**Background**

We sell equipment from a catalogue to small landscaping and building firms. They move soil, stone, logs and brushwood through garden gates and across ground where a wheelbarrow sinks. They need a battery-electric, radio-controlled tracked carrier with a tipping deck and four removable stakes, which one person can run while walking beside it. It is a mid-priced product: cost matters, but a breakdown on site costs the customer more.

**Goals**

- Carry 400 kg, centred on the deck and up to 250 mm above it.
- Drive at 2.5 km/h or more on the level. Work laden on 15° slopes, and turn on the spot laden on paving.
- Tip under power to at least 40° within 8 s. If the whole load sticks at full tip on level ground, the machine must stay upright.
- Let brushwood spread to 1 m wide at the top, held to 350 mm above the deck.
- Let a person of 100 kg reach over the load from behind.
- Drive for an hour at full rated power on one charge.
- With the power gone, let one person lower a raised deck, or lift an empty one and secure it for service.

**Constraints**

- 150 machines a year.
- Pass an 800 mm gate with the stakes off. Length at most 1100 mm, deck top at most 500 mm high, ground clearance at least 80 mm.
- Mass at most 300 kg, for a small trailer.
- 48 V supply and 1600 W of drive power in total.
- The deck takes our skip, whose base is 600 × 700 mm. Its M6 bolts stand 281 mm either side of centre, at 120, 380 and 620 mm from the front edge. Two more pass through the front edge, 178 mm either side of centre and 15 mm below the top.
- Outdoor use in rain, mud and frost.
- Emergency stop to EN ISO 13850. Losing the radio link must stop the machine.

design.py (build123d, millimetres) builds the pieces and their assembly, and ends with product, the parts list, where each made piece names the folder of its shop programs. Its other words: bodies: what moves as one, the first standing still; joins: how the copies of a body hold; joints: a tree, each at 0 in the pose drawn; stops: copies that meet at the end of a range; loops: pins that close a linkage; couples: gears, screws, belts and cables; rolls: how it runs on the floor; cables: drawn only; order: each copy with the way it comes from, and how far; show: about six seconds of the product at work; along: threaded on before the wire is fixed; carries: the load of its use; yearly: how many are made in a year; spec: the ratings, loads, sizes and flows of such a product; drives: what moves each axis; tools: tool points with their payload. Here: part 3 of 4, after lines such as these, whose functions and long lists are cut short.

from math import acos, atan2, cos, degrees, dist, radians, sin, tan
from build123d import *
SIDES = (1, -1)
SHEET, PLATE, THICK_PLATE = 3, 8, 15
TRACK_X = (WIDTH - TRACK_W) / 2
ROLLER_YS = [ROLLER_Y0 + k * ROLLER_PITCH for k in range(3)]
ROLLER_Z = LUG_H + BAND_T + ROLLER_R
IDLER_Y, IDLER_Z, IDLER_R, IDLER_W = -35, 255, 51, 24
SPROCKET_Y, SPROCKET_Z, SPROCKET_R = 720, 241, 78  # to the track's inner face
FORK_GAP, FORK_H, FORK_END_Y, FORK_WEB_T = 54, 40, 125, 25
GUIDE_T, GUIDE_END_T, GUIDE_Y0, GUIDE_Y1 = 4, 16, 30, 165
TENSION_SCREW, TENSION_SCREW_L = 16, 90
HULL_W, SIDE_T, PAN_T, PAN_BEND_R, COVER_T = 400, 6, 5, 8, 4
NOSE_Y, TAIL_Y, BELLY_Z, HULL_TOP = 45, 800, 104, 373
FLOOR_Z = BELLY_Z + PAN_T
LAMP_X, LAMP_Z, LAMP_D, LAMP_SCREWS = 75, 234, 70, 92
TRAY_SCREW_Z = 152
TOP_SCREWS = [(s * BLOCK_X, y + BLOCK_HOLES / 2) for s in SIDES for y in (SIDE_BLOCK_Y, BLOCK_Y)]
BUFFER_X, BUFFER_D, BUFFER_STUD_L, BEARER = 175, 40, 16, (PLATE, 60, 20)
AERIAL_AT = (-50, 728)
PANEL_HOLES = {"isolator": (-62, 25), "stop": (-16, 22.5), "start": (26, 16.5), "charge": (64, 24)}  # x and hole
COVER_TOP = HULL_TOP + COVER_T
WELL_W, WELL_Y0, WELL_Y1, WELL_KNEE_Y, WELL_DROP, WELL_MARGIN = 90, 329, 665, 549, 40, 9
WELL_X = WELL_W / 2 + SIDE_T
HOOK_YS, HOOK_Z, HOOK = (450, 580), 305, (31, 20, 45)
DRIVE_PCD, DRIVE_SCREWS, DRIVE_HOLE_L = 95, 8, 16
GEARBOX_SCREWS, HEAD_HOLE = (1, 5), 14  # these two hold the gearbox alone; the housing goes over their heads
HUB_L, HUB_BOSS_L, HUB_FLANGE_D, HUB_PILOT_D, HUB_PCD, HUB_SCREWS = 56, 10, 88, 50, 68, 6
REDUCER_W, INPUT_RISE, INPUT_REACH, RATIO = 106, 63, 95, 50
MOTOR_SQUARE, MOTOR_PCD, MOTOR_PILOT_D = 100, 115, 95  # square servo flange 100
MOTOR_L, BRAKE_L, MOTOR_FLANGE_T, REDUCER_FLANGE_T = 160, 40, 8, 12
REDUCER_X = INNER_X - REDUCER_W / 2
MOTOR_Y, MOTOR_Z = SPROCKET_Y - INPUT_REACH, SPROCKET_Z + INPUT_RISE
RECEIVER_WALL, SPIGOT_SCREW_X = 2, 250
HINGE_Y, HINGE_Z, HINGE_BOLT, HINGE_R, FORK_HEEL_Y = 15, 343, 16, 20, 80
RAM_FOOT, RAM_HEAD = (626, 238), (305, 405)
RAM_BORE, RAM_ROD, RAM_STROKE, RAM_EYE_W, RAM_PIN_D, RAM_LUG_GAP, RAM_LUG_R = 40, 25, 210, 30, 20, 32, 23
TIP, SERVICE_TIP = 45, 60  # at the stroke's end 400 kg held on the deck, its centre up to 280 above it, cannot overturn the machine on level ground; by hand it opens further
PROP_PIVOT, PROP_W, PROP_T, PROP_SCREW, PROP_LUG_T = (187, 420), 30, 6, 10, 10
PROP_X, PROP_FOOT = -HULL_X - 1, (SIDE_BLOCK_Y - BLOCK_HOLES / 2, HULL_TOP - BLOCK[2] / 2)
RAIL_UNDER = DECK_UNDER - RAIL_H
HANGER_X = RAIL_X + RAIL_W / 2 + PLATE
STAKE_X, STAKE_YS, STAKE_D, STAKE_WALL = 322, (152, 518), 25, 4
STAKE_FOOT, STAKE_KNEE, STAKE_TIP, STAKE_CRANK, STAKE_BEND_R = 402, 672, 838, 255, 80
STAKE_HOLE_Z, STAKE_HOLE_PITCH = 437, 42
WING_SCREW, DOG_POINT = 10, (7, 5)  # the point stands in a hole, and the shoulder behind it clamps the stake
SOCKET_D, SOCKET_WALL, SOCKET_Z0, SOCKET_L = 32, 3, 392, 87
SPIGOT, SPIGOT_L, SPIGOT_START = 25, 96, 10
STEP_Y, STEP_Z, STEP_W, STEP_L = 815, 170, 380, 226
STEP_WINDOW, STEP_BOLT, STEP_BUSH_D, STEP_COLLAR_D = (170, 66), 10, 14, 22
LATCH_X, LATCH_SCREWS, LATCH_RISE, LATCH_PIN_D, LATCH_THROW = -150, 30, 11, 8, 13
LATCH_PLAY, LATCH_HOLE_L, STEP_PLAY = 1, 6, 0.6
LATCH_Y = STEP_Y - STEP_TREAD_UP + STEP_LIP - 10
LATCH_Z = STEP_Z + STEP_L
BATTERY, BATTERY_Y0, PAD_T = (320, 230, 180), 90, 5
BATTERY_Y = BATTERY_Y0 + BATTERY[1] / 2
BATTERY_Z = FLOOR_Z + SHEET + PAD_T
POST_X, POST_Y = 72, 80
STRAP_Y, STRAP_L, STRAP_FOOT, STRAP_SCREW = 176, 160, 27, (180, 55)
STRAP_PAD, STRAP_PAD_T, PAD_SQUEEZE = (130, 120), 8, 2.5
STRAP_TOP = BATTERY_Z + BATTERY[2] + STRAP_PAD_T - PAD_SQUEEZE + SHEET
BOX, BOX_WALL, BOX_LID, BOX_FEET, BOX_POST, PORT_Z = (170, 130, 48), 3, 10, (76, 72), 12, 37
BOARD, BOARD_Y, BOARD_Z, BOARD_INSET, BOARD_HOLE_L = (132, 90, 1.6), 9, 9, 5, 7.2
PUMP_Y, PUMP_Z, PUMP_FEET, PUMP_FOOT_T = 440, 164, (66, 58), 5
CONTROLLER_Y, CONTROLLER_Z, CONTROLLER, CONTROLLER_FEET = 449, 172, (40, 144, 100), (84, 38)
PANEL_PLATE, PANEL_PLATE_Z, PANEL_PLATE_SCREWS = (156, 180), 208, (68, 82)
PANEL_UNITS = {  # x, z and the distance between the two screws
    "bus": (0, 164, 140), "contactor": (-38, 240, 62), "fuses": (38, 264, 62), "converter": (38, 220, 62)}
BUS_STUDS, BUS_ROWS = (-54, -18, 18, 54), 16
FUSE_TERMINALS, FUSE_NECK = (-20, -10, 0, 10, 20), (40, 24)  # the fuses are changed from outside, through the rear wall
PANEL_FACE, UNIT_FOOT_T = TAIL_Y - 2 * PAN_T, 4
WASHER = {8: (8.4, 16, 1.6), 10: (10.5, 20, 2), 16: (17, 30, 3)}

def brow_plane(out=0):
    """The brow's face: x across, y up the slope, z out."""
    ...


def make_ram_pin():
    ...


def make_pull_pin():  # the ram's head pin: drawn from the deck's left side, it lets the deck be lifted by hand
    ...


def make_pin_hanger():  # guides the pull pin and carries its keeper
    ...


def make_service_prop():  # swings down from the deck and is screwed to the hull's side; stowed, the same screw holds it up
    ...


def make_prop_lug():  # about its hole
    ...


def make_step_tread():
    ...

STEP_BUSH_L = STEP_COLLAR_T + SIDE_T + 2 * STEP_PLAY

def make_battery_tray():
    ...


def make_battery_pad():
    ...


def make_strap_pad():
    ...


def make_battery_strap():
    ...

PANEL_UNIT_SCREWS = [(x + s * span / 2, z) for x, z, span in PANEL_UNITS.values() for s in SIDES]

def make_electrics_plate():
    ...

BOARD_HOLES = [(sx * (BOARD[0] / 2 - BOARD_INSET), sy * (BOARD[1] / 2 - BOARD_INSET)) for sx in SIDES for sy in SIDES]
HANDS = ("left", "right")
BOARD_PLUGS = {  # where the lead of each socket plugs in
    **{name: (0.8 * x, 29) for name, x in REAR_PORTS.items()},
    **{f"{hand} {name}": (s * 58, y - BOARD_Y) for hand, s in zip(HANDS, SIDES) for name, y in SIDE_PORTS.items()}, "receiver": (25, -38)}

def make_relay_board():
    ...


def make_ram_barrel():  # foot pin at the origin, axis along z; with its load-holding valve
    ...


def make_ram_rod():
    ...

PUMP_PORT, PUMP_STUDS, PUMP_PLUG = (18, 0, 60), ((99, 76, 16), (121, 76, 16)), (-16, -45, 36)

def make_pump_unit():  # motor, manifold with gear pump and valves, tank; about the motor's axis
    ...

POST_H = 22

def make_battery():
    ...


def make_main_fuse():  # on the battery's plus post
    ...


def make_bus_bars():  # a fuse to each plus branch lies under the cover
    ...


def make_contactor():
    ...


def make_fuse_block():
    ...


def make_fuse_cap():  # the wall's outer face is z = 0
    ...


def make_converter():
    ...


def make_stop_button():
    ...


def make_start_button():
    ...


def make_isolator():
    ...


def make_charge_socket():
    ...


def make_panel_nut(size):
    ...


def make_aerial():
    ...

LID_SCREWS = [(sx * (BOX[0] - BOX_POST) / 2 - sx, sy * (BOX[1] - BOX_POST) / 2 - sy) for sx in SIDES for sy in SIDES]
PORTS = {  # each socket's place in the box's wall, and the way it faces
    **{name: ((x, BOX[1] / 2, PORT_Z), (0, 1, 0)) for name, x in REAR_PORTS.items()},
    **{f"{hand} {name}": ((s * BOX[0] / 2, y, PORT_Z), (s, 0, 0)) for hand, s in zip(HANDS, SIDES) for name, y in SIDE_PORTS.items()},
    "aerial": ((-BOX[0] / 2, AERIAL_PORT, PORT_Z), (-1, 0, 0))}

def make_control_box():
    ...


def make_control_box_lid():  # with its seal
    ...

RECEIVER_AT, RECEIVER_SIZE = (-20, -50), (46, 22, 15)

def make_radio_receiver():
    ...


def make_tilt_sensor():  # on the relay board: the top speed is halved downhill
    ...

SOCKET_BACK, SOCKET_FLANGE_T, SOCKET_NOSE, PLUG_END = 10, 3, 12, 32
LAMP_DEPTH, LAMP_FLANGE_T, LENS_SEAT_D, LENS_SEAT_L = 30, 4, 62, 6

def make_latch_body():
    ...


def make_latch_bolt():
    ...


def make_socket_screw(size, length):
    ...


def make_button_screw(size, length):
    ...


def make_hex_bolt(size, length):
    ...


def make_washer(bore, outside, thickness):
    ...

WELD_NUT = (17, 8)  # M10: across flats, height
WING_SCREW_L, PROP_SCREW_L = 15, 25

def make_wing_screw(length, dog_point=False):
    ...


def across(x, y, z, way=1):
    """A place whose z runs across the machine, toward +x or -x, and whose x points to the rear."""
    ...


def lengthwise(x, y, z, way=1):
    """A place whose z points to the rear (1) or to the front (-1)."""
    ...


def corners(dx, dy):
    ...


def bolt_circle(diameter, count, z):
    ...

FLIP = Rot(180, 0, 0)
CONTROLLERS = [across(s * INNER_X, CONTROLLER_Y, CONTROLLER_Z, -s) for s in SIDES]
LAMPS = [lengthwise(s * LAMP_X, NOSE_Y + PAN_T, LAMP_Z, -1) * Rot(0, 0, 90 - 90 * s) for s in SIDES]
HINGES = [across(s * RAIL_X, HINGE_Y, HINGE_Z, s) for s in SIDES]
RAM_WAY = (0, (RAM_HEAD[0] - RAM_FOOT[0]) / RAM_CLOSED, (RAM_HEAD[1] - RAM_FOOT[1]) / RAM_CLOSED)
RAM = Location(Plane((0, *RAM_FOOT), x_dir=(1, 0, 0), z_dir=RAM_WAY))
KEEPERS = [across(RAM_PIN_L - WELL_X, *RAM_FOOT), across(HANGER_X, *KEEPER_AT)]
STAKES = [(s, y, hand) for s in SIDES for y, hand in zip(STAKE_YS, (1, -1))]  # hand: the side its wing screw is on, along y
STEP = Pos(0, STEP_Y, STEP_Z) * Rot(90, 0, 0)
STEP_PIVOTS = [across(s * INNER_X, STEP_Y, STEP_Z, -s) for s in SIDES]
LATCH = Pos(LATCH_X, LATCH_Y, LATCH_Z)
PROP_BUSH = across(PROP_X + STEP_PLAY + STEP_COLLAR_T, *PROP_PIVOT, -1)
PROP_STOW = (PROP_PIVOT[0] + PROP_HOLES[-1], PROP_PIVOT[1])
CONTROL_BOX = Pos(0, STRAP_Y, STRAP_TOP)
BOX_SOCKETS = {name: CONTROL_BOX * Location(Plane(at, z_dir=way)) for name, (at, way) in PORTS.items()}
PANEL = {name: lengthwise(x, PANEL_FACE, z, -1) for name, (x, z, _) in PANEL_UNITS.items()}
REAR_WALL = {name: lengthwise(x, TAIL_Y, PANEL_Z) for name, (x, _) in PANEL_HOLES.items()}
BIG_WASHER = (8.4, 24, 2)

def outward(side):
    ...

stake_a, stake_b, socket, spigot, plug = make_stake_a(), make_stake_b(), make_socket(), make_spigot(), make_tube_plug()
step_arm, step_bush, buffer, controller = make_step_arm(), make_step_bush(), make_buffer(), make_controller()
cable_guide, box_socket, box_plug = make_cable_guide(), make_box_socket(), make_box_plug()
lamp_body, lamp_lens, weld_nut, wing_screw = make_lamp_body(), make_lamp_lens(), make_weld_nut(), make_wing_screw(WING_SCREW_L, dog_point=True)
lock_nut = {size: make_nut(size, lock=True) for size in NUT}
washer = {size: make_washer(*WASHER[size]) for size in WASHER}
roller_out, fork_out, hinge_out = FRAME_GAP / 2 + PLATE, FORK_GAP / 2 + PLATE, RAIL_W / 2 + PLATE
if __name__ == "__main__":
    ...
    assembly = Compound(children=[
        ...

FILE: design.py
        *[hinge * Pos(0, 0, hinge_out) * lock_nut[16] for hinge in HINGES],  # Lock nut M16
        RAM * make_ram_barrel(),  # Ram barrel-1
        RAM * make_ram_rod(),  # Ram rod-1
        across(-WELL_X, *RAM_FOOT) * make_ram_pin(),  # Ram pin-1
        across(0, *RAM_HEAD) * make_pull_pin(),  # Pull pin-1
        Pos(HANGER_X, 0, 0) * make_pin_hanger(),  # Pin hanger-1
        *[place * make_washer(*BIG_WASHER) for place in KEEPERS],  # Pin washer
        *[place * Pos(0, 0, BIG_WASHER[2]) * make_socket_screw(8, 16) for place in KEEPERS],  # Pin screw
        *[Pos(at) * make_prop_lug() for at in (PROP_BUSH.position, (PROP_X, *PROP_STOW))],  # Prop lug
        Pos(PROP_X, *PROP_PIVOT) * make_service_prop(),  # Service prop-1
        PROP_BUSH * Pos(0, 0, STEP_BUSH_L + WASHER[10][2]) * make_hex_bolt(STEP_BOLT, 25),  # Prop bolt-1
        across(PROP_X - PROP_T, *PROP_STOW, -1) * make_wing_screw(PROP_SCREW_L),  # Prop screw-1
        *[Pos(s * STAKE_X, y, RAIL_UNDER + RECEIVER_WALL + SPIGOT / 2) * outward(s) * spigot for s, y, _ in STAKES],  # Spigot
        *[Pos(s * SPIGOT_SCREW_X, y, RAIL_UNDER) * FLIP * make_socket_screw(8, 16) for s, y, _ in STAKES],  # Spigot screw
        *[Pos(s * STAKE_X, y, SOCKET_Z0) * outward(hand) * socket for s, y, hand in STAKES],  # Socket
        *[lengthwise(s * STAKE_X, y + hand * SOCKET_D / 2, STAKE_HOLE_Z, hand) * weld_nut for s, y, hand in STAKES],  # Weld nut
        *[Pos(s * STAKE_X, y, STAKE_FOOT) * outward(s) * stake_a for s, y, hand in STAKES if hand == s],  # Stake A
        *[Pos(s * STAKE_X, y, STAKE_FOOT) * outward(s) * stake_b for s, y, hand in STAKES if hand != s],  # Stake B
        *[Pos(s * (STAKE_X + STAKE_CRANK), y, STAKE_TIP) * plug for s, y, _ in STAKES],  # Tube plug
        *[lengthwise(s * STAKE_X, y + hand * (STAKE_D / 2 + WING_SCREW_L), STAKE_HOLE_Z, hand) * Rot(0, 0, 45) * wing_screw for s, y, hand in STAKES],  # Wing screw

        STEP * make_step_tread(),  # Step tread-1
        *[STEP * Pos(s * (STEP_W - SIDE_T) / 2, 0, 0) * step_arm for s in SIDES],  # Step arm
        *[pivot * step_bush for pivot in (*STEP_PIVOTS, PROP_BUSH)],  # Step bush
        *[pivot * FLIP * Pos(0, 0, SIDE_T) * make_hex_bolt(STEP_BOLT, 35) for pivot in STEP_PIVOTS],  # Step bolt
        *[pivot * Pos(0, 0, STEP_BUSH_L) * washer[10] for pivot in (*STEP_PIVOTS, PROP_BUSH)],  # Washer M10
        *[pivot * Pos(0, 0, STEP_BUSH_L + WASHER[10][2]) * lock_nut[10] for pivot in STEP_PIVOTS],  # Lock nut M10
        LATCH * make_latch_body(),  # Latch body-1
        LATCH * make_latch_bolt(),  # Latch bolt-1
        *[LATCH * Pos(s * LATCH_SCREWS / 2, 0, -SHEET) * FLIP * make_socket_screw(4, 8) for s in SIDES],  # Latch screw

        *[lamp * lamp_body for lamp in LAMPS],  # Lamp body
        *[lamp * lamp_lens for lamp in LAMPS],  # Lamp lens
        *[lamp * Pos(0, end * LAMP_SCREWS / 2, PAN_T) * make_button_screw(8, 20) for lamp in LAMPS for end in SIDES],  # Lamp screw
        Pos(0, 0, FLOOR_Z) * make_battery_tray(),  # Battery tray-1
        *[lengthwise(s * LAMP_X, NOSE_Y, TRAY_SCREW_Z, -1) * make_button_screw(8, 20) for s in SIDES],  # Tray screw
        *[lengthwise(s * LAMP_X, NOSE_Y + PAN_T + SHEET, TRAY_SCREW_Z) * lock_nut[8] for s in SIDES],  # Lock nut M8
        *[lamp * Pos(0, end * LAMP_SCREWS / 2, -LAMP_FLANGE_T) * FLIP * lock_nut[8] for lamp in LAMPS for end in SIDES],  # Lock nut M8
        Pos(0, BATTERY_Y, FLOOR_Z + SHEET) * make_battery_pad(),  # Battery pad-1
        Pos(0, BATTERY_Y, BATTERY_Z) * make_battery(),  # Battery-1
        Pos(-POST_X, BATTERY_Y + POST_Y, BATTERY_Z + BATTERY[2] + 4) * make_main_fuse(),  # Main fuse-1
        Pos(0, STRAP_Y, STRAP_TOP - SHEET - STRAP_PAD_T) * make_strap_pad(),  # Strap pad-1
        Pos(0, STRAP_Y, FLOOR_Z) * make_battery_strap(),  # Battery strap-1
        *[Pos(x, STRAP_Y + y, FLOOR_Z + SHEET) * make_socket_screw(5, 8) for x, y in corners(*STRAP_SCREW)],  # Hold-down screw
        Pos(0, PUMP_Y, PUMP_Z) * make_pump_unit(),  # Pump unit-1
        *[Pos(x, PUMP_Y + y, FLOOR_Z + PUMP_FOOT_T) * make_socket_screw(5, 10) for x, y in corners(*PUMP_FEET)],  # Pump screw
        *[place * controller for place in CONTROLLERS],  # Motor controller
        *[place * Pos(x, y, 4) * make_socket_screw(5, 10) for place in CONTROLLERS for x, y in corners(*CONTROLLER_FEET)],  # Controller screw
        Pos(0, PANEL_FACE, PANEL_PLATE_Z) * make_electrics_plate(),  # Electrics plate-1
        *[lengthwise(x, PANEL_FACE, PANEL_PLATE_Z + z, -1) * make_socket_screw(5, 10) for x, z in corners(*PANEL_PLATE_SCREWS)],  # Plate screw
        PANEL["bus"] * make_bus_bars(),  # Bus bars-1
        PANEL["contactor"] * make_contactor(),  # Contactor-1
        PANEL["fuses"] * make_fuse_block(),  # Fuse block-1
        lengthwise(PANEL_UNITS["fuses"][0], TAIL_Y, PANEL_UNITS["fuses"][1]) * make_fuse_cap(),  # Fuse cap-1
        PANEL["converter"] * make_converter(),  # Converter-1
        *[lengthwise(x, PANEL_FACE - UNIT_FOOT_T, z, -1) * make_socket_screw(4, 8) for x, z in PANEL_UNIT_SCREWS],  # Unit screw
        REAR_WALL["stop"] * make_stop_button(),  # Stop button-1
        REAR_WALL["start"] * make_start_button(),  # Start button-1
        REAR_WALL["isolator"] * make_isolator(),  # Isolator-1
        REAR_WALL["charge"] * make_charge_socket(),  # Charge socket-1
        REAR_WALL["stop"] * FLIP * Pos(0, 0, PAN_T) * make_panel_nut(PANEL_HOLES["stop"][1] - 0.5),  # Stop button nut-1
        REAR_WALL["start"] * FLIP * Pos(0, 0, PAN_T) * make_panel_nut(PANEL_HOLES["start"][1] - 0.5),  # Start button nut-1
        REAR_WALL["isolator"] * FLIP * Pos(0, 0, PAN_T) * make_panel_nut(PANEL_HOLES["isolator"][1] - 0.5),  # Isolator nut-1
        REAR_WALL["charge"] * FLIP * Pos(0, 0, PAN_T) * make_panel_nut(PANEL_HOLES["charge"][1] - 0.5),  # Charge socket nut-1
        Pos(*AERIAL_AT, COVER_TOP) * make_aerial(),  # Aerial-1
        Pos(*AERIAL_AT, HULL_TOP) * FLIP * make_panel_nut(12),  # Aerial nut-1
        CONTROL_BOX * make_control_box(),  # Control box-1
        CONTROL_BOX * Pos(0, 0, BOX[2]) * make_control_box_lid(),  # Control box lid-1
        *[CONTROL_BOX * Pos(x, y, BOX[2] + BOX_LID) * make_socket_screw(4, 20) for x, y in LID_SCREWS],  # Lid screw
        *[CONTROL_BOX * Pos(x, y, 3) * make_button_screw(3, 6) for x, y in corners(*BOX_FEET)],  # Box screw
        *[place * box_socket for place in BOX_SOCKETS.values()],  # Box socket
        *[place * FLIP * Pos(0, 0, BOX_WALL) * make_panel_nut(12) for place in BOX_SOCKETS.values()],  # Box socket nut
        *[place * box_plug for place in BOX_SOCKETS.values()],  # Box plug
        CONTROL_BOX * Pos(0, BOARD_Y, BOARD_Z) * make_relay_board(),  # Relay board-1
        CONTROL_BOX * Pos(0, BOARD_Y, BOARD_Z + BOARD[2]) * make_tilt_sensor(),  # Tilt sensor-1
        *[CONTROL_BOX * Pos(x, y + BOARD_Y, BOARD_Z + BOARD[2]) * make_button_screw(3, 8) for x, y in BOARD_HOLES],  # Board screw
        CONTROL_BOX * Pos(*RECEIVER_AT, BOX_WALL) * make_radio_receiver(),  # Radio receiver-1
    ])


# ---------------------------------------------------------------- the product

BLACK, GREEN, YELLOW, ZINC = "black paint", "#12a45e paint", "#f5c400 paint", "zinc steel"
S235, S355, C45, FREE_CUTTING = "mild steel S235", "structural steel S355", "steel C45", "free-cutting steel 11SMnPb30"
X, Y, Z = (1, 0, 0), (0, 1, 0), (0, 0, 1)
FRONT, BELOW = (0, -1, 0), (0, 0, -1)


def made(material, finish, *names):
    return {name: {"folder": name.lower().replace(" ", "_"), "material": material, "finish": finish} for name in names}


def bought(what, finish, grams, material="steel", **more):
    return {"bought": what, "finish": finish, "material": material, "grams": grams, **more}


def thread(d, pitch, start, way, length, male=False):
    return {"male": male, "d": d, "pitch": pitch, "from": list(start), "to": [a + length * w for a, w in zip(start, way)]}


def copies(name, *numbers):
    return [f"{name}-{k}" for k in numbers]


def run(name, count, group=0):
    """The copies of one group, where each group has count of them."""
    return copies(name, *range(group * count + 1, (group + 1) * count + 1))


TRACK = "rubber track 150 x 48 x 45 with steel cords and links"
MOTOR = "brushless motor 48 V 800 W at 3000 rpm, 4800 rpm top, with Hall sensors, thermistor and spring brake 4 Nm with hand release"
REDUCER = "helical-hypoid gearbox reducer size 063, 50:1, with servo input flange 100"
CYLINDER = f"hydraulic cylinder 40/25 x {RAM_STROKE}, 160 bar, with load-holding valve of pilot ratio 5.5 and manual release"
LAMP = "LED lamp 48 V 12 W, 70 round"
ENCLOSURE = "enclosure IP65 170 x 130 x 58"
FUSE_BOX = "panel fuse block 58 V with fuses 25 A, 5 A and 3 A and a sealing cap"
SPRING_BOLT = "spring bolt latch, pin 8"

pieces = {
    **made(S355, BLACK, "Hull pan", "Left hull side", "Right hull side", "Nose rib", "Frame tie", "Cross beam", "Outrigger", "Inner track plate", "Outer track plate",
           "Hinge lug", "Hinge boss", "Well side", "Bulkhead", "Fork arm", "Step arm", "Roller", "Idler"),
    **made(S235, BLACK, "Tensioner pedestal", "Tensioner guide", "Fork web", "Well floor", "Well back", "Hull cover", "Cover bearer", "Side block", "Cover block",
           "Service prop", "Step tread", "Cable guide", "Battery tray", "Battery strap", "Electrics plate"),
    **made(S235, GREEN, "Cross plate", "Pin hanger", "Prop lug"),
    **made(S355, GREEN, "Deck", "Deck rail", "Cross tube", "Stake receiver", "Fork plate", "Ram head lug"),
    **made(S355, YELLOW, "Stake A", "Stake B", "Socket", "Spigot"),
    **made(C45, "blackened steel", "Drive shaft"),
    **made(C45, BLACK, "Sprocket hub", "Bearing housing"),
    **made(FREE_CUTTING, ZINC, "Roller axle", "Idler axle", "Axle spacer", "Shaft spacer", "End washer", "Step bush"),
    **made("alloy steel 42CrMo4", ZINC, "Ram pin", "Pull pin"),
    **made("alloy steel 42CrMo4", "chrome", "Hinge sleeve"),
    **made("wear steel 450 HB", BLACK, "Sprocket"),
    **made("rubber EPDM", "black rubber", "Battery pad"),
    **made("foam", "black rubber", "Strap pad"),
    **made("FR4", "green", "Relay board"),
    "Tensioner end": {**made(S235, BLACK, "Tensioner end")["Tensioner end"], "threads": [thread(TENSION_SCREW, 2, (0, 0, 0), Y, GUIDE_END_T)]},
    "Track": bought(TRACK, "black rubber", 15000, "rubber"),
    "Wheel bearing inner": bought("ball bearing 6204-2RS C3", "steel", 40),
    "Wheel bearing outer": bought("ball bearing 6204-2RS C3", "steel", 66),
    "Wheel seal": bought("double-lip shaft seal 28 x 47 x 7", "black rubber", 12, "rubber NBR"),
    "Drive bearing inner": bought("ball bearing 6206-2RS", "steel", 70),
    "Drive bearing outer": bought("ball bearing 6206-2RS", "steel", 130),
    "Shaft seal": bought("double-lip shaft seal 40 x 62 x 7", "black rubber", 20, "rubber NBR"),
    "Reducer key": bought("parallel key DIN 6885 A 8 x 7 x 70", "steel", 30),
    "Hub key": bought("parallel key DIN 6885 A 8 x 7 x 40", "steel", 17),
    "Reducer case": bought(REDUCER, "aluminium", 3500, "aluminium", threads=[
        *[thread(8, 1.25, (s * REDUCER_W / 2, at.position.X, at.position.Y), (-s, 0, 0), DRIVE_HOLE_L) for s in SIDES for at in bolt_circle(DRIVE_PCD, DRIVE_SCREWS, 0)],
        *[thread(8, 1.25, (at.position.X, -INPUT_REACH, INPUT_RISE + at.position.Y), Y, REDUCER_FLANGE_T) for at in bolt_circle(MOTOR_PCD, 4, 0)]]),
    "Output gear": bought(REDUCER, "steel", 2000),
    "Input pinion": bought(REDUCER, "steel", 750),
    "Motor housing": bought(MOTOR, "aluminium", 1400, "aluminium"),
    "Motor stator": bought(MOTOR, "copper", 2700),
    "Motor rotor": bought(MOTOR, "steel", 1450),
    "Brake magnet": bought(MOTOR, "blackened steel", 1400),
    "Brake disc": bought(MOTOR, "steel", 120),
    "Ram barrel": bought(CYLINDER, BLACK, 3600),
    "Ram rod": bought(CYLINDER, "chrome", 1550),
    "Pump unit": bought("hydraulic power pack 48 V 800 W, 2.4 l/min, 160 bar, with tank, relief valve, 4/3 valve and a second relief valve, 40 bar, on the lowering port",
                        "aluminium", 9500, "aluminium"),
    "Hinge bush": bought("flanged sintered bronze bush 22 x 28 x 15", "bronze", 30, "sintered bronze"),
    "Buffer": bought("polyurethane buffer 40 x 40, 95 Shore A, with M8 stud", "black rubber", 80, "TPU", threads=[thread(8, 1.25, (0, 0, 0), BELOW, BUFFER_STUD_L, True)]),
    "Tube plug": bought("ribbed tube plug 25", "black plastic", 4, "LDPE"),
    "Weld nut": bought("weld nut DIN 929 M10", YELLOW, 10, S235, threads=[thread(WING_SCREW, 1.5, (0, 0, 0), Z, WELD_NUT[1])]),
    **{name: bought(f"wing screw M10 x {size}, class 8.8", "blackened steel", grams, threads=[thread(WING_SCREW, 1.5, (0, 0, 0), BELOW, length, True)])
       for name, size, length, grams in (("Wing screw", "20 with dog point 7 x 5", WING_SCREW_L, 29), ("Prop screw", "25", PROP_SCREW_L, 33))},
    "Latch body": bought(SPRING_BOLT, BLACK, 70, threads=[thread(4, 0.7, (s * LATCH_SCREWS / 2, 0, 0), Z, LATCH_HOLE_L) for s in SIDES]),
    "Latch bolt": bought(SPRING_BOLT, ZINC, 30),
    "Lamp body": bought(LAMP, "aluminium", 260, "aluminium"),
    "Lamp lens": bought(LAMP, "clear", 30, "PC"),
    "Battery": bought("LiFePO4 battery 48 V 45 Ah with BMS protection and thermistor, 100 A", "#24468c plastic", 22000, "ABS V0",
                      threads=[thread(8, 1.25, (-POST_X, POST_Y, BATTERY[2] + 4), Z, POST_H - 4, True)]),
    "Main fuse": bought("terminal fuse 58 V 100 A with cap", "red plastic", 60, "PA6-GF30 V0", threads=[thread(8, 1.25, (0, 0, 0), Z, POST_H - 4)]),
    "Motor controller": bought("brushless motor controller 48 V, 35 A supply, 50 A peak phase current, with thermistor input", "aluminium", 900, "aluminium"),
    "Bus bars": bought("covered twin bus bar 150 A with MIDI fuses 58 V 40 A, 40 A and 30 A", "black plastic", 380, "PA6-GF30 V0"),
    "Contactor": bought("contactor 48 V 100 A with precharge resistor and auxiliary contact, coil 12 V", "black plastic", 400, "PA6-GF30 V0"),
    "Fuse block": bought(FUSE_BOX, "grey plastic", 90, "PA6-GF30 V0"),
    "Fuse cap": bought(FUSE_BOX, "black rubber", 7, "rubber EPDM"),
    "Converter": bought("DC converter 48 V to 12 V 3 A", "aluminium", 110, "aluminium"),
    **{name + part: bought(what, finish if not part else "black plastic", grams if not part else 5, "PA6-GF30 V0",
                           threads=[thread(d, 1.5, (0, 0, 0), Z if part else BELOW, 5 if part else 12, not part)])
       for name, what, finish, grams, d in (
           ("Stop button", "latching emergency stop switch 22 mm, 10 A", "red plastic", 60, PANEL_HOLES["stop"][1] - 0.5),
           ("Start button", "momentary push button switch 16 mm, IP67", "green plastic", 20, PANEL_HOLES["start"][1] - 0.5),
           ("Isolator", "battery isolator switch 48 V 100 A", "red plastic", 120, PANEL_HOLES["isolator"][1] - 0.5),
           ("Charge socket", "charging socket 58 V 25 A with cap", "black plastic", 50, PANEL_HOLES["charge"][1] - 0.5),
           ("Aerial", "puck aerial 2.4 GHz", "black plastic", 40, 12)) for part in ("", " nut")},
    "Control box": bought(ENCLOSURE, "light grey plastic", 180, "ABS V0", threads=[
        *[thread(4, 0.7, (x, y, BOX[2]), BELOW, 14) for x, y in LID_SCREWS],
        *[thread(3, 0.5, (x, y + BOARD_Y, BOARD_Z), BELOW, BOARD_HOLE_L) for x, y in BOARD_HOLES]]),
    "Control box lid": bought(ENCLOSURE, "light grey plastic", 90, "ABS V0"),
    "Radio receiver": bought("radio receiver 2.4 GHz 5 V, 6 channels, with failsafe", "black plastic", 15, "ABS"),
    "Tilt sensor": bought("tilt sensor 5 V for soldering to a board", "black plastic", 1, "ABS V0"),
    "Tipping label": bought("self-adhesive label 160 x 18 x 0.5, printed: tip only on level ground or nose uphill", "#f5c400 plastic", 2, "PC"),
    # Each socket has its own number of poles or its own key; the aerial's is coaxial
    "Box socket": bought("keyed panel socket M12, IP67", "black plastic", 8, "PA6-GF30 V0",
                         threads=[thread(12, 1, (0, 0, 0), BELOW, SOCKET_BACK, True), thread(12, 1, (0, 0, SOCKET_FLANGE_T), Z, SOCKET_NOSE - SOCKET_FLANGE_T, True)]),
    "Box socket nut": bought("panel nut M12 x 1", "black plastic", 1, "PA6", threads=[thread(12, 1, (0, 0, 0), Z, 5)]),
    "Box plug": bought("keyed cable plug M12, IP67", "black plastic", 10, "PA6-GF30 V0", threads=[thread(12, 1, (0, 0, 4), Z, SOCKET_NOSE - 4)]),
    "Fan vent": bought("hooded vent 104 with fan 12 V 3 W and thermostat", "black plastic", 160, "ASA"),
    "Outlet vent": bought("hooded vent 104", "black plastic", 70, "ASA"),
    "Rim seal": bought("self-adhesive EPDM sponge strip 6 x 3, 1.8 m", "black rubber", 6, "foam"),
    "Well seal": bought("self-adhesive EPDM sponge strip 6 x 3, 0.9 m", "black rubber", 3, "foam"),
    "Edge trim": bought("rubber edge trim for 5 thick, 0.15 m", "black rubber", 5, "rubber EPDM"),
    "Grommet": bought("slit rubber grommet, bore 12, for a hole of 24 in 3", "black rubber", 4, "rubber EPDM"),
    "Pin washer": bought("large washer ISO 7093 M8", ZINC, 6),
    # Class 8.8. Screws in tapped steel and aluminium are set with medium thread lock; axle bolts take 120 N m, hinge bolts 80.
    **{name: {"bought": size, "finish": ZINC} for size, names in {
        "ISO4762 M16x130": ["Roller bolt"], "ISO4017 M16x100": ["Idler bolt"], "ISO4017 M16x90": ["Tension screw"], "ISO4762 M16x80": ["Hinge bolt"],
        "ISO4017 M12x30": ["End bolt"], "ISO4017 M10x35": ["Step bolt"], "ISO4017 M10x25": ["Prop bolt"], "ISO4762 M8x30": ["Housing screw"],
        "ISO4762 M8x25": ["Sprocket screw"], "ISO4762 M8x20": ["Motor screw", "Gearbox screw"], "ISO4762 M8x16": ["Pin screw", "Spigot screw"], "ISO7380 M8x20": ["Tray screw", "Lamp screw"],
        "ISO7380 M6x16": ["Block screw"], "ISO7380 M6x12": ["Cover screw"], "ISO7380 M5x10": ["Brow screw"], "ISO4762 M5x8": ["Hold-down screw"],
        "ISO4762 M5x10": ["Controller screw", "Pump screw", "Plate screw"], "ISO4762 M4x20": ["Lid screw"], "ISO4762 M4x8": ["Latch screw", "Unit screw"],
        "ISO4762 M4x35": ["Vent screw"], "ISO7380 M3x8": ["Board screw"], "ISO7380 M3x6": ["Box screw"],
        "ISO7040 M16": ["Lock nut M16"], "ISO7040 M10": ["Lock nut M10"], "ISO7040 M8": ["Lock nut M8"], "ISO4032 M16": ["Tension nut"],
        "ISO7089 M16": ["Washer M16"], "ISO7089 M10": ["Washer M10"]}.items() for name in names},
}


def put(names, way, travel):
    return {"put": [names] if isinstance(names, str) else names, "from": list(way), "travel": travel}


def by_path(names, *moves):
    return {"put": [names] if isinstance(names, str) else names, "path": [list(move) for move in moves]}


def wheel_steps(wheel, sleeve, number, side):
    """Bearing, sleeve, second bearing, seals, spacers."""
    out, back = (side, 0, 0), (-side, 0, 0)
    first, second = 2 * number - 1, 2 * number
    return [{"put": [wheel]}, put([f"Wheel bearing inner-{first}", f"Wheel bearing outer-{first}"], out, 30), put(sleeve, back, 100),
            put([f"Wheel bearing inner-{second}", f"Wheel bearing outer-{second}"], back, 30),
            *[put(f"{name}-{k}", way, 15) for name in ("Wheel seal", "Axle spacer") for k, way in ((first, out), (second, back))]]


def wheel_joins(wheel, number):
    """The turning outer rings are pressed; the standing inner rings slide on, and the axle bolt clamps them."""
    return [[name, wheel, "press"] for name in (*run("Wheel bearing outer", 2, number - 1), *run("Wheel seal", 2, number - 1))]


def welds(piece, *others):
    return [[piece, other, "weld"] for other in others]  # MIG fillets


def hinge(name, on, moves, at, axis=X, **more):
    return {"name": name, "type": "hinge", "on": on, "moves": moves, "at": list(at), "axis": list(axis), **more}


STAKE_COPIES = ("Stake A-1", "Stake B-1", "Stake B-2", "Stake A-2")
WING_TURNS, PROP_TURNS, TENSION_TURNS = 12, 17, 36  # until the screws are out
PROP_SWING = [-2.3, 127]  # from the deck's underside to the front stake's receiver
STAKE_DROP = 57.5  # until its foot stands on the track

bodies = {
    "hull": ["Hull pan-1"],
    "deck": ["Deck-1", "Tipping label-1", "Cross plate-1", *copies("Lock nut M16", 9, 10), "Pull pin-1", "Pin hanger-1", "Pin washer-2", "Pin screw-2",
             "Step bush-3", "Washer M10-3", "Prop bolt-1", *[c for name in ("Deck rail", "Ram head lug", "Hinge bolt", "Hinge sleeve", "Prop lug") for c in run(name, 2)],
             *[c for name in ("Cross tube", "Stake receiver", "Fork plate", "Spigot", "Spigot screw", "Socket", "Weld nut") for c in run(name, 4)]],
    "prop": ["Service prop-1"],
    "prop screw": ["Prop screw-1"],
    "ram barrel": ["Ram barrel-1"],
    "ram rod": ["Ram rod-1"],
    "step": ["Step tread-1", *run("Step arm", 2), "Latch body-1", *run("Latch screw", 2)],
    "latch": ["Latch bolt-1"],
}
joints = [
    hinge("tip", "hull", "deck", (0, HINGE_Y, HINGE_Z), range=[0, TIP]),
    hinge("ram pivot", "hull", "ram barrel", (0, *RAM_FOOT), range=[-11, 0]),
    {"name": "ram", "type": "slide", "on": "ram barrel", "moves": "ram rod", "at": [0, *RAM_HEAD], "axis": list(RAM_WAY), "range": [0, RAM_STROKE]},
    {"name": "prop screw", "type": "screw", "on": "deck", "moves": "prop screw", "at": [PROP_X, *PROP_STOW], "axis": [-1, 0, 0], "pitch": 1.5,
     "range": [0, PROP_TURNS * 360], "comes_out": True},
    hinge("prop", "deck", "prop", (PROP_X, *PROP_PIVOT), (-1, 0, 0), range=PROP_SWING, after={"ram": RAM_STROKE, "prop screw": PROP_TURNS * 360},
          holds_by=["Prop screw-1", "Service prop-1"]),
    hinge("step", "hull", "step", (0, STEP_Y, STEP_Z), (-1, 0, 0), range=[0, 90], after={"latch": LATCH_THROW}, holds_by=["Latch bolt-1", "Right hull side-1"]),
    {"name": "latch", "type": "slide", "on": "step", "moves": "latch", "at": [LATCH_X, LATCH_Y, LATCH_Z + LATCH_RISE], "axis": list(X),
     "range": [0, LATCH_THROW], "holds_by": "hand"},  # a hand draws it, and its own spring shoots it and keeps it shot
]
drives = [{"joint": "ram", "by": ["Ram barrel-1", "Ram rod-1"], "rated": 19600, "peak": 20100, "speed": 31, "brake": True}]
couples = []
stops = [{"joint": "step", "at": 90, "between": ["Step arm-1", "Hull pan-1"]}, {"joint": "tip", "at": 0, "between": ["Stake receiver-2", "Buffer-1"]},
         *[{"joint": "prop", "at": at, "between": ["Service prop-1", other]} for at, other in zip(PROP_SWING, ("Deck-1", "Stake receiver-3"))]]
joins = [
    *welds("Hull pan-1", "Left hull side-1", "Right hull side-1", "Cross beam-1", "Well back-1", *run("Hinge lug", 2), *run("Well side", 2)),
    *welds("Nose rib-1", "Hull pan-1", "Left hull side-1", "Right hull side-1"),
    *welds("Cross beam-1", "Left hull side-1", "Right hull side-1", "Well floor-1", *run("Well side", 2)),
    *welds("Bulkhead-1", "Left hull side-1", "Right hull side-1", "Well floor-1", *run("Well side", 2)),
    *welds("Deck-1", *run("Deck rail", 2), *run("Cross tube", 4), *run("Stake receiver", 4), *run("Prop lug", 2)),
    *welds("Deck rail-1", "Pin hanger-1"),
    *welds("Stake receiver-3", "Prop lug-1"),
    *welds("Cross plate-1", "Fork plate-2", "Fork plate-4"),
    *welds("Step tread-1", *run("Step arm", 2)),
    *[join for k in (1, 2, 3, 4) for join in (*welds(f"Socket-{k}", f"Spigot-{k}", f"Weld nut-{k}"), [f"Hinge bush-{k}", f"Hinge boss-{(k + 1) // 2}", "press"])],
    *[[f"Tube plug-{k}", stake_name, "press"] for k, stake_name in enumerate(STAKE_COPIES, 1)],
    ["Radio receiver-1", "Control box-1", "glue"],  # a pad of adhesive tape
    ["Tilt sensor-1", "Relay board-1", "glue"],  # soldered
    ["Tipping label-1", "Deck-1", "glue"],  # self-adhesive
    *[[f"Lamp lens-{k}", f"Lamp body-{k}", "glue"] for k in (1, 2)],  # sealed in by the lamp's maker
    ["Strap pad-1", "Battery strap-1", "glue"], ["Rim seal-1", "Hull cover-1", "glue"], ["Well seal-1", "Hull cover-1", "glue"],  # self-adhesive
    *[[name, "Bulkhead-1", "glue"] for name in run("Edge trim", 2)],
    ["Fuse cap-1", "Fuse block-1", "press"],
]
hull_steps = [{"put": ["Hull pan-1"]}, put("Nose rib-1", Y, 60), put("Left hull side-1", X, 20), put("Right hull side-1", (-1, 0, 0), 20),
              put("Cross beam-1", X, 560), put(run("Well side", 2), Z, 280), put(["Well floor-1", "Well back-1"], Z, 280), put("Bulkhead-1", Z, 140),
              put(run("Cable guide", 4), Z, 80), put(run("Hinge lug", 2), FRONT, 60), put(run("Hinge boss", 2), (0, -0.74, 0.67), 50)]
deck_steps = [{"put": ["Deck-1"]}, put(run("Deck rail", 2), BELOW, 40), put(run("Cross tube", 4), BELOW, 40), put(run("Stake receiver", 4), BELOW, 40),
              put([*run("Ram head lug", 2), *run("Prop lug", 2), "Pin hanger-1"], BELOW, 80), put(run("Fork plate", 4), BELOW, 40), put("Cross plate-1", BELOW, 120)]
side_steps, hinge_steps, step_steps = [], [], []

for i, (hand, s) in enumerate(zip(HANDS, SIDES)):
    n, out, back = i + 1, (s, 0, 0), (-s, 0, 0)
    side_plate, plates = f"{hand.title()} hull side-1", [f"Inner track plate-{n}", f"Outer track plate-{n}"]
    joins += [*welds(f"Outrigger-{n}", side_plate, *plates), *welds("Cross beam-1", *plates), *welds(f"Tensioner pedestal-{n}", *plates, f"Tensioner guide-{n}"),
              *welds(f"Frame tie-{n}", side_plate, plates[0]), *welds(side_plate, f"Side block-{n}", f"Cover bearer-{n}"),
              *welds(f"Well side-{n}", "Well floor-1", "Well back-1", *run("Cable guide", 2, i)),
              *welds(f"Tensioner end-{n}", f"Tensioner pedestal-{n}", f"Tensioner guide-{n}"), *welds(f"Hinge lug-{n}", f"Hinge boss-{n}"),
              *welds(f"Fork web-{n}", *run("Fork arm", 2, i)), *welds(f"Ram head lug-{n}", "Deck-1", *run("Cross tube", 2)),
              *welds(f"Deck rail-{n}", *run("Cross tube", 4), *run("Stake receiver", 2, i), *run("Fork plate", 2, i)),
              [f"Shaft seal-{n}", f"Bearing housing-{n}", "press"], [f"Reducer key-{n}", f"Drive shaft-{n}", "press"], [f"Hub key-{n}", f"Drive shaft-{n}", "press"],
              *[[ring_name, f"Bearing housing-{n}", "press"] for ring_name in run("Drive bearing outer", 2, i)],
              *[[ring_name, f"Drive shaft-{n}", "press"] for ring_name in run("Drive bearing inner", 2, i)]]
    hull_steps += [put(f"Outrigger-{n}", out, 30), put(f"Frame tie-{n}", out, 10), put(plates[0], out, 110), put(plates[1], out, 20),
                   put(f"Tensioner pedestal-{n}", Z, 30), put(f"Tensioner guide-{n}", Z, 50), put(f"Tensioner end-{n}", Z, 50),
                   put([f"Side block-{n}", f"Cover bearer-{n}"], Z, 30)]

    # motor, reducer and sprocket
    bodies[f"{hand} sprocket"] = [*[f"{name}-{n}" for name in ("Drive shaft", "Shaft spacer", "Reducer key", "Hub key", "Sprocket hub", "Sprocket", "End washer",
                                                               "End bolt", "Output gear")], *run("Drive bearing inner", 2, i), *run("Sprocket screw", HUB_SCREWS, i)]
    bodies[f"{hand} rotor"] = [f"Motor rotor-{n}", f"Brake disc-{n}", f"Input pinion-{n}"]
    joints += [hinge(f"{hand} track", "hull", f"{hand} sprocket", (s * TRACK_X, SPROCKET_Y, SPROCKET_Z)),
               hinge(f"{hand} rotor", "hull", f"{hand} rotor", (s * REDUCER_X, MOTOR_Y, MOTOR_Z), Y)]
    couples += [{"follows": f"{hand} rotor", "drive": f"{hand} track", "ratio": RATIO, "between": [f"Input pinion-{n}", f"Output gear-{n}"], "unit": True}]
    # 2.55 N m rated and 4.35 with 46 A in the phases, through a gearbox that passes 92 %
    drives += [{"joint": f"{hand} track", "by": [f"Motor stator-{n}", f"Motor rotor-{n}"], "rated": 117, "peak": 200, "speed": 576, "brake": True}]
    inner_rings, outer_rings = run("Drive bearing inner", 2, i), run("Drive bearing outer", 2, i)
    side_steps += [
        {"group": f"{hand} gearmotor", "steps": [
            {"put": [f"Reducer case-{n}", f"Output gear-{n}", f"Input pinion-{n}"]},
            put([f"{name}-{n}" for name in ("Motor housing", "Motor stator", "Motor rotor", "Brake magnet", "Brake disc")], FRONT, 50),
            put(run("Motor screw", 4, i), FRONT, 25)]},
        by_path(f"@{hand} gearmotor", (-6 * s, 0, 0), (0, 0, 260)), put(run("Gearbox screw", len(GEARBOX_SCREWS), i), out, 25),
        {"group": f"{hand} cartridge", "steps": [
            {"put": [f"Drive shaft-{n}"]}, put(f"Reducer key-{n}", Y, 10), put([inner_rings[0], outer_rings[0]], out, 115), put(f"Shaft spacer-{n}", out, 100),
            put(f"Bearing housing-{n}", out, 120), put([inner_rings[1], outer_rings[1]], out, 80), put(f"Shaft seal-{n}", out, 60), put(f"Hub key-{n}", Y, 10)]},
        put(f"@{hand} cartridge", out, 260), put(run("Housing screw", DRIVE_SCREWS - len(GEARBOX_SCREWS), i), out, 35), put(f"Sprocket hub-{n}", out, 60),
        by_path(f"Sprocket-{n}", (36 * s, 0, 0), (0, 0, 15), (40 * s, 0, 0)),  # its teeth pass over the outer track plate
        put(run("Sprocket screw", HUB_SCREWS, i), out, 30), put(f"End washer-{n}", out, 10), put(f"End bolt-{n}", out, 35)]

    # rollers
    for k, y in enumerate(ROLLER_YS, 3 * i + 1):
        name = f"{hand} roller {k - 3 * i}"
        bodies[name] = [f"Roller-{k}", *run("Wheel bearing outer", 2, k - 1), *run("Wheel seal", 2, k - 1)]
        joints += [hinge(name, "hull", name, (s * TRACK_X, y, ROLLER_Z))]
        couples += [{"follows": name, "drive": f"{hand} track", "between": [f"Roller-{k}", f"Sprocket-{n}"], "belt": f"Track-{n}"}]
        joins += wheel_joins(f"Roller-{k}", k)
        side_steps += [{"group": name, "steps": wheel_steps(f"Roller-{k}", f"Roller axle-{k}", k, s)}, put(f"@{name}", BELOW, 120),
                       put(f"Washer M16-{k}", out, 10), put(f"Roller bolt-{k}", out, 135), by_path(f"Lock nut M16-{k}", (-22 * s, 0, 0), (0, 0, -60))]

    # Idler and tensioner. The track's pull keeps the fork against its screw, which has 19 left to take up wear.
    k, travel = 6 + n, 40
    bodies[f"{hand} fork"] = [*run("Fork arm", 2, i), f"Fork web-{n}", f"Idler axle-{n}", f"Idler bolt-{n}", f"Lock nut M16-{k}", *run("Washer M16", 2, 3 + i),
                              *run("Wheel bearing inner", 2, k - 1), *run("Axle spacer", 2, k - 1)]
    bodies[f"{hand} idler"] = [f"Idler-{n}", *run("Wheel bearing outer", 2, k - 1), *run("Wheel seal", 2, k - 1)]
    bodies[f"{hand} tension screw"] = [f"Tension screw-{n}"]
    joints += [{"name": f"{hand} tension screw", "type": "screw", "on": "hull", "moves": f"{hand} tension screw", "at": [s * TRACK_X, GUIDE_Y1, IDLER_Z],
                "axis": list(Y), "pitch": 2, "range": [0, TENSION_TURNS * 360], "comes_out": True, "holds_by": [f"Tension nut-{n}", f"Tension screw-{n}"]},
               {"name": f"{hand} fork", "type": "slide", "on": "hull", "moves": f"{hand} fork", "at": [s * TRACK_X, FORK_END_Y, IDLER_Z], "axis": list(Y),
                "range": [0, travel], "after": {f"{hand} tension screw": travel / 2 * 360}, "holds_by": [f"Tension screw-{n}", f"Fork web-{n}"]},
               hinge(f"{hand} idler", f"{hand} fork", f"{hand} idler", (s * TRACK_X, IDLER_Y, IDLER_Z))]
    stops += [{"joint": f"{hand} fork", "at": 0, "between": [f"Idler-{n}", f"Track-{n}"]},
              {"joint": f"{hand} fork", "at": travel, "between": [f"Fork web-{n}", f"Tensioner end-{n}"]}]
    couples += [{"follows": f"{hand} idler", "drive": f"{hand} track", "between": [f"Idler-{n}", f"Sprocket-{n}"], "belt": f"Track-{n}"}]
    joins += wheel_joins(f"Idler-{n}", k)
    side_steps += [
        {"group": f"{hand} idler", "steps": wheel_steps(f"Idler-{n}", f"Idler axle-{n}", k, s)},
        {"group": f"{hand} fork", "steps": [
            {"put": [f"Fork web-{n}"]}, put(f"Fork arm-{2 * n - 1}", X, 10), put(f"Fork arm-{2 * n}", (-1, 0, 0), 10), put(f"@{hand} idler", FRONT, 80),
            put(f"Washer M16-{5 + 2 * n}", out, 10), put(f"Idler bolt-{n}", out, 105), put(f"Washer M16-{6 + 2 * n}", back, 30), put(f"Lock nut M16-{k}", back, 30)]},
        put(f"@{hand} fork", FRONT, 110),
        {"group": f"{hand} tension screw", "steps": [{"put": [f"Tension screw-{n}"]}, put(f"Tension nut-{n}", FRONT, 75)]},
        put(f"@{hand} tension screw", Y, 60)]

    hinge_steps += [put(f"Hinge bolt-{n}", back, 85), put(f"Lock nut M16-{8 + n}", out, 25)]
    step_steps += [put(f"Step bolt-{n}", out, 40), put(f"Washer M10-{n}", back, 25), put(f"Lock nut M10-{n}", back, 25)]

stake_steps = []
for k, ((s, y, hand), stake_name) in enumerate(zip(STAKES, STAKE_COPIES), 1):
    # One hole down is the lowest setting that clears the track.
    bodies[f"stake {k}"], bodies[f"wing screw {k}"] = [stake_name, f"Tube plug-{k}"], [f"Wing screw-{k}"]
    joints += [{"name": f"wing screw {k}", "type": "screw", "on": "deck", "moves": f"wing screw {k}", "at": [s * STAKE_X, y, STAKE_HOLE_Z],
                "axis": [0, hand, 0], "pitch": 1.5, "range": [0, WING_TURNS * 360], "comes_out": True},
               {"name": f"stake {k}", "type": "slide", "on": "deck", "moves": f"stake {k}", "at": [s * STAKE_X, y, STAKE_HOLE_Z], "axis": list(Z),
                "range": [-STAKE_DROP, SOCKET_L], "comes_out": True, "after": {f"wing screw {k}": WING_TURNS * 360},
                "holds_by": [f"Wing screw-{k}", f"Weld nut-{k}"]}]  # the screw, tight in this nut, pins and clamps the stake at one of its holes
    stops += [{"joint": f"stake {k}", "at": -STAKE_DROP, "between": [stake_name, f"Track-{SIDES.index(s) + 1}"]}]
    stake_steps += [
        {"group": f"socket {k}", "steps": [{"put": [f"Socket-{k}"]}, put(f"Spigot-{k}", (-s, 0, 0), 20), put(f"Weld nut-{k}", (0, hand, 0), 10)]},
        put(f"@socket {k}", (s, 0, 0), 100), put(f"Spigot screw-{k}", BELOW, 20), put(stake_name, Z, 90), put(f"Tube plug-{k}", Z, 20),
        put(f"Wing screw-{k}", (0, hand, 0), 40)]

WALL_PARTS = ("Stop button", "Start button", "Isolator", "Charge socket")
order = [
    *hull_steps, put(copies("Hinge bush", 1, 4), X, 20), put(copies("Hinge bush", 2, 3), (-1, 0, 0), 20), put(run("Hinge sleeve", 2), X, 45),
    put(run("Edge trim", 2), Z, 75), put(run("Grommet", 2), Y, 15),
    *[by_path(f"Motor controller-{k}", (-20 * s, 0, 0), (0, 0, 260)) for k, s in enumerate(SIDES, 1)],
    put(run("Controller screw", 4), (-1, 0, 0), 45), put(run("Controller screw", 4, 1), X, 45),
    {"group": "electrics", "steps": [{"put": ["Electrics plate-1"]}, put(["Bus bars-1", "Contactor-1", "Fuse block-1", "Converter-1"], FRONT, 15),
                                     put(run("Unit screw", 8), FRONT, 60)]},
    by_path("@electrics", (0, -12, 0), (0, 0, 270)), put(run("Plate screw", 4), FRONT, 60), put("Fuse cap-1", Y, 10),
    put([f"{name}-1" for name in WALL_PARTS], Y, 50), put([f"{name} nut-1" for name in WALL_PARTS], FRONT, 50),
    by_path("Pump unit-1", (0, 0, 3), (0, -240, 0), (0, 0, 270)), put(run("Pump screw", 4), Z, 110),  # in by the battery's bay, under the bulkhead
    {**by_path("Battery tray-1", (0, -45, 0), (0, 0, 280)), "turn": {"at": [0, WELL_Y0 - PAN_T, FLOOR_Z], "axis": list(X), "angle": -50}},
    put(run("Tray screw", 2), FRONT, 25), by_path(copies("Lock nut M8", 3, 4), (0, 50, 0), (0, 0, 240)),
    *[by_path([f"Lamp body-{k}", f"Lamp lens-{k}"], (0, 60, 0), (0, 0, 200)) for k in (1, 2)], put(run("Lamp screw", 4), FRONT, 25),
    by_path(run("Lock nut M8", 4, 1), (0, 50, 0), (0, 0, 220)),
    put("Battery pad-1", Z, 270), put("Battery-1", Z, 270), put("Main fuse-1", Z, 25),
    {"group": "strap", "steps": [{"put": ["Battery strap-1"]}, put("Strap pad-1", BELOW, 200)]}, put("@strap", Z, 270), put(run("Hold-down screw", 4), Z, 30),
    {"group": "control box", "steps": [
        {"put": ["Control box-1"]}, *[put(f"Box socket-{k}", way, 15) for k, (_, way) in enumerate(PORTS.values(), 1)],
        *[by_path(f"Box socket nut-{k}", [-8 * w for w in way], (0, 0, 25)) for k, (_, way) in enumerate(PORTS.values(), 1)],
        {"group": "relay board", "steps": [{"put": ["Relay board-1"]}, put("Tilt sensor-1", Z, 10)]}, put("@relay board", Z, 50), put(run("Board screw", 4), Z, 45), put("Radio receiver-1", Z, 50), put("Control box lid-1", Z, 10), put(run("Lid screw", 4), Z, 25)]},
    put("@control box", Z, 80), put(run("Box screw", 4), Z, 65), *[put(f"Box plug-{k}", way, 12) for k, (_, way) in enumerate(PORTS.values(), 1)],
    put(["Ram barrel-1", "Ram rod-1"], Z, 220), put("Ram pin-1", (-1, 0, 0), 110), put("Pin washer-1", X, 10), put("Pin screw-1", X, 20),
    *side_steps,
    put(run("Cover block", 2), Z, 30), put("Block screw-1", X, 20), put("Block screw-2", (-1, 0, 0), 20),
    {"group": "cover", "steps": [{"put": ["Hull cover-1"]}, put([*run("Buffer", 2), "Aerial-1"], Z, 20),
                                 put([*run("Lock nut M8", 2), "Aerial nut-1", "Rim seal-1", "Well seal-1"], BELOW, 20)]},
    by_path("@cover", (0, -25, 6), (0, -14, 4), (0, -8, 12), (0, 0, 80)),  # its slot goes over the ram's eye
    put(run("Cover screw", len(TOP_SCREWS)), Z, 15), put(run("Brow screw", 2), tuple(brow_plane().z_dir), 15),
    put([*run("Fan vent", 2), *run("Outlet vent", 2)], Z, 35), put(run("Vent screw", 8), Z, 40),
    {"group": "step", "steps": [{"put": ["Step tread-1"]}, put("Step arm-1", X, 10), put("Step arm-2", (-1, 0, 0), 10),
                                put("Step bush-1", X, 15), put("Step bush-2", (-1, 0, 0), 15)]},
    put("@step", Y, 50), *step_steps, put(["Latch body-1", "Latch bolt-1"], X, 20), put(run("Latch screw", 2), BELOW, 10),
    {"group": "deck", "steps": [*deck_steps, *[put(name, (-1, 0, 0), 15) for name in ("Step bush-3", "Service prop-1", "Washer M10-3")],
                                put(["Prop bolt-1", "Prop screw-1"], (-1, 0, 0), 30), put("Tipping label-1", Y, 15), *stake_steps]},
    put("@deck", Z, 120), *hinge_steps, put("Pull pin-1", X, 250), put("Pin washer-2", FRONT, 10), put("Pin screw-2", X, 20),
    {"put": ["Track-1"], "in_place": "wound"}, {"put": ["Track-2"], "in_place": "wound"},  # endless: levered on over the slack idlers
]

# Rail      Source                                        Feeds
# 48 V      battery, 100 A fuse, isolator, 16 mm2         contactor, fuse block; 95 A with everything at its limit
# 48 V      contactor, bus bars, fuses 40, 40 and 30 A    two motor controllers (limited to 35 A each) and the pump (22 A), 10 mm2
# 48 V      fuse block, 25 A                              charge socket, 4 mm2; the isolator makes it dead
# 48 V      fuse block, 5 A and 3 A                       relay contacts for brakes, lamps and the pump's valve and start relay; converter
# 12 V      converter, 3 A                                relay board, contactor coil, two fans with their own thermostats
# 5 V       regulator on the relay board, 0.5 A           its processor and tilt sensor, and the radio receiver
# Each motor has its three phases (4 mm2; 27 A rated, 46 A peak), its Hall sensors and its thermistor on its own controller; the relay board gives that speed and direction.
# The stop button drops a self-holding relay on the board, and with it contactor, brake supply, valve and the controllers' run signal.
# Only the start button sets that relay again. The processor reads it and the contactor's auxiliary contact, and waits for the sticks to centre.
# On anything steeper than 5 degrees downhill, or without a signal from the tilt sensor, the processor halves the top speed.
# Leads to the box, lamps, brakes, fans, Hall sensors and charge socket have several cores and end in keyed plugs; each is one line here
RED, DARK, GREY = "red rubber", "black rubber", "grey rubber"
LEFT, RIGHT = X, (-1, 0, 0)


def cable(d, finish, *stations):
    """Each station is a point and the way that the cable runs there, on the hull unless a body is named."""
    return {"d": d, "finish": finish, "through": [[*(station[2:] or ["hull"]), list(station[0]), list(station[1])] for station in stations]}


def on(place, *point):
    return tuple((place * Pos(*point)).position)


def pigtail(name):
    """Inside the box, from a plug on the relay board to the back of its socket."""
    x, y = BOARD_PLUGS[name]
    return cable(3.5, GREY, (on(CONTROL_BOX, x, y + BOARD_Y, BOARD_Z + BOARD[2]), Z), (on(BOX_SOCKETS[name], 0, 0, -SOCKET_BACK), PORTS[name][1]))


def from_box(name):
    return on(BOX_SOCKETS[name], 0, 0, PLUG_END), PORTS[name][1]


def in_notch(x, z):
    return (x, WELL_Y0 - PAN_T / 2, z), Y


def in_guides(x, z):
    return [((x, y, z), Y) for y in HOOK_YS]


def stud(column, row):
    return on(PANEL["bus"], BUS_STUDS[column], row * BUS_ROWS, 30)


POST_END_Y, POST_Z = BATTERY_Y + POST_Y + 18, BATTERY_Z + BATTERY[2] + POST_H - 5
CONTACTOR_IN, CONTACTOR_OUT, COIL = on(PANEL["contactor"], -10, 20, 56), on(PANEL["contactor"], 10, -6, 56), on(PANEL["contactor"], 15, 22, 50)
FUSES = [on(PANEL["fuses"], x, 0, 30) for x in FUSE_TERMINALS]
CONVERTER = [on(PANEL["converter"], x, z, 24) for x, z in ((-18, 12), (18, -12), (18, 4), (-18, -4))]
PUMP = Pos(0, PUMP_Y, PUMP_Z)

cables = [
    cable(8, RED, ((-POST_X, POST_END_Y, POST_Z), Y), in_notch(-POST_X, POST_Z), *in_guides(-68, 313), (on(REAR_WALL["isolator"], -5, 4, -44), Y)),
    cable(8, RED, (on(REAR_WALL["isolator"], 5, -4, -44), FRONT), ((-52, 700, 296), BELOW), (CONTACTOR_IN, Y)),
    cable(8, RED, (CONTACTOR_OUT, FRONT), ((-23, 707, 207), BELOW), ((-20, 734, 180), Y), (stud(1, 1), Y)),
    cable(8, DARK, ((POST_X, POST_END_Y, POST_Z), Y), in_notch(POST_X, POST_Z), *in_guides(68, 313), ((62, 672, 296), (-0.3, 1, -0.6)),
          ((4, 700, 215), (-0.35, 0, -1)), (stud(1, -1), Y)),
    cable(7, RED, (on(PUMP, *PUMP_STUDS[0]), Y), ((61, 610, 182), Y), ((60, 676, 182), Y), (stud(2, 1), Y)),
    cable(7, DARK, (on(PUMP, *PUMP_STUDS[1]), Y), ((61, 630, 158), Y), ((60, 676, 150), Y), (stud(2, -1), Y)),
    cable(8, RED, (CONTACTOR_IN, FRONT), ((-15, 701, 262), LEFT), ((18, 734, 264), Y), (FUSES[0], Y)),
    cable(5, DARK, (stud(2, -1), FRONT), ((5, 734, 190), Z), (FUSES[1], Y)),
    cable(5, GREY, (FUSES[2], FRONT), ((30, 743, 248), (-0.5, 0, -1)), (CONVERTER[0], Y)),
    cable(7, DARK, (FUSES[4], FRONT), ((61, 732, 296), Z), (on(REAR_WALL["charge"], 0, 0, -34), Y)),
    cable(5, GREY, from_box("48 V"), in_notch(76, 343), *in_guides(72, 322), ((62, 690, 304), (-0.2, 1, -0.6)), (FUSES[3], Y)),
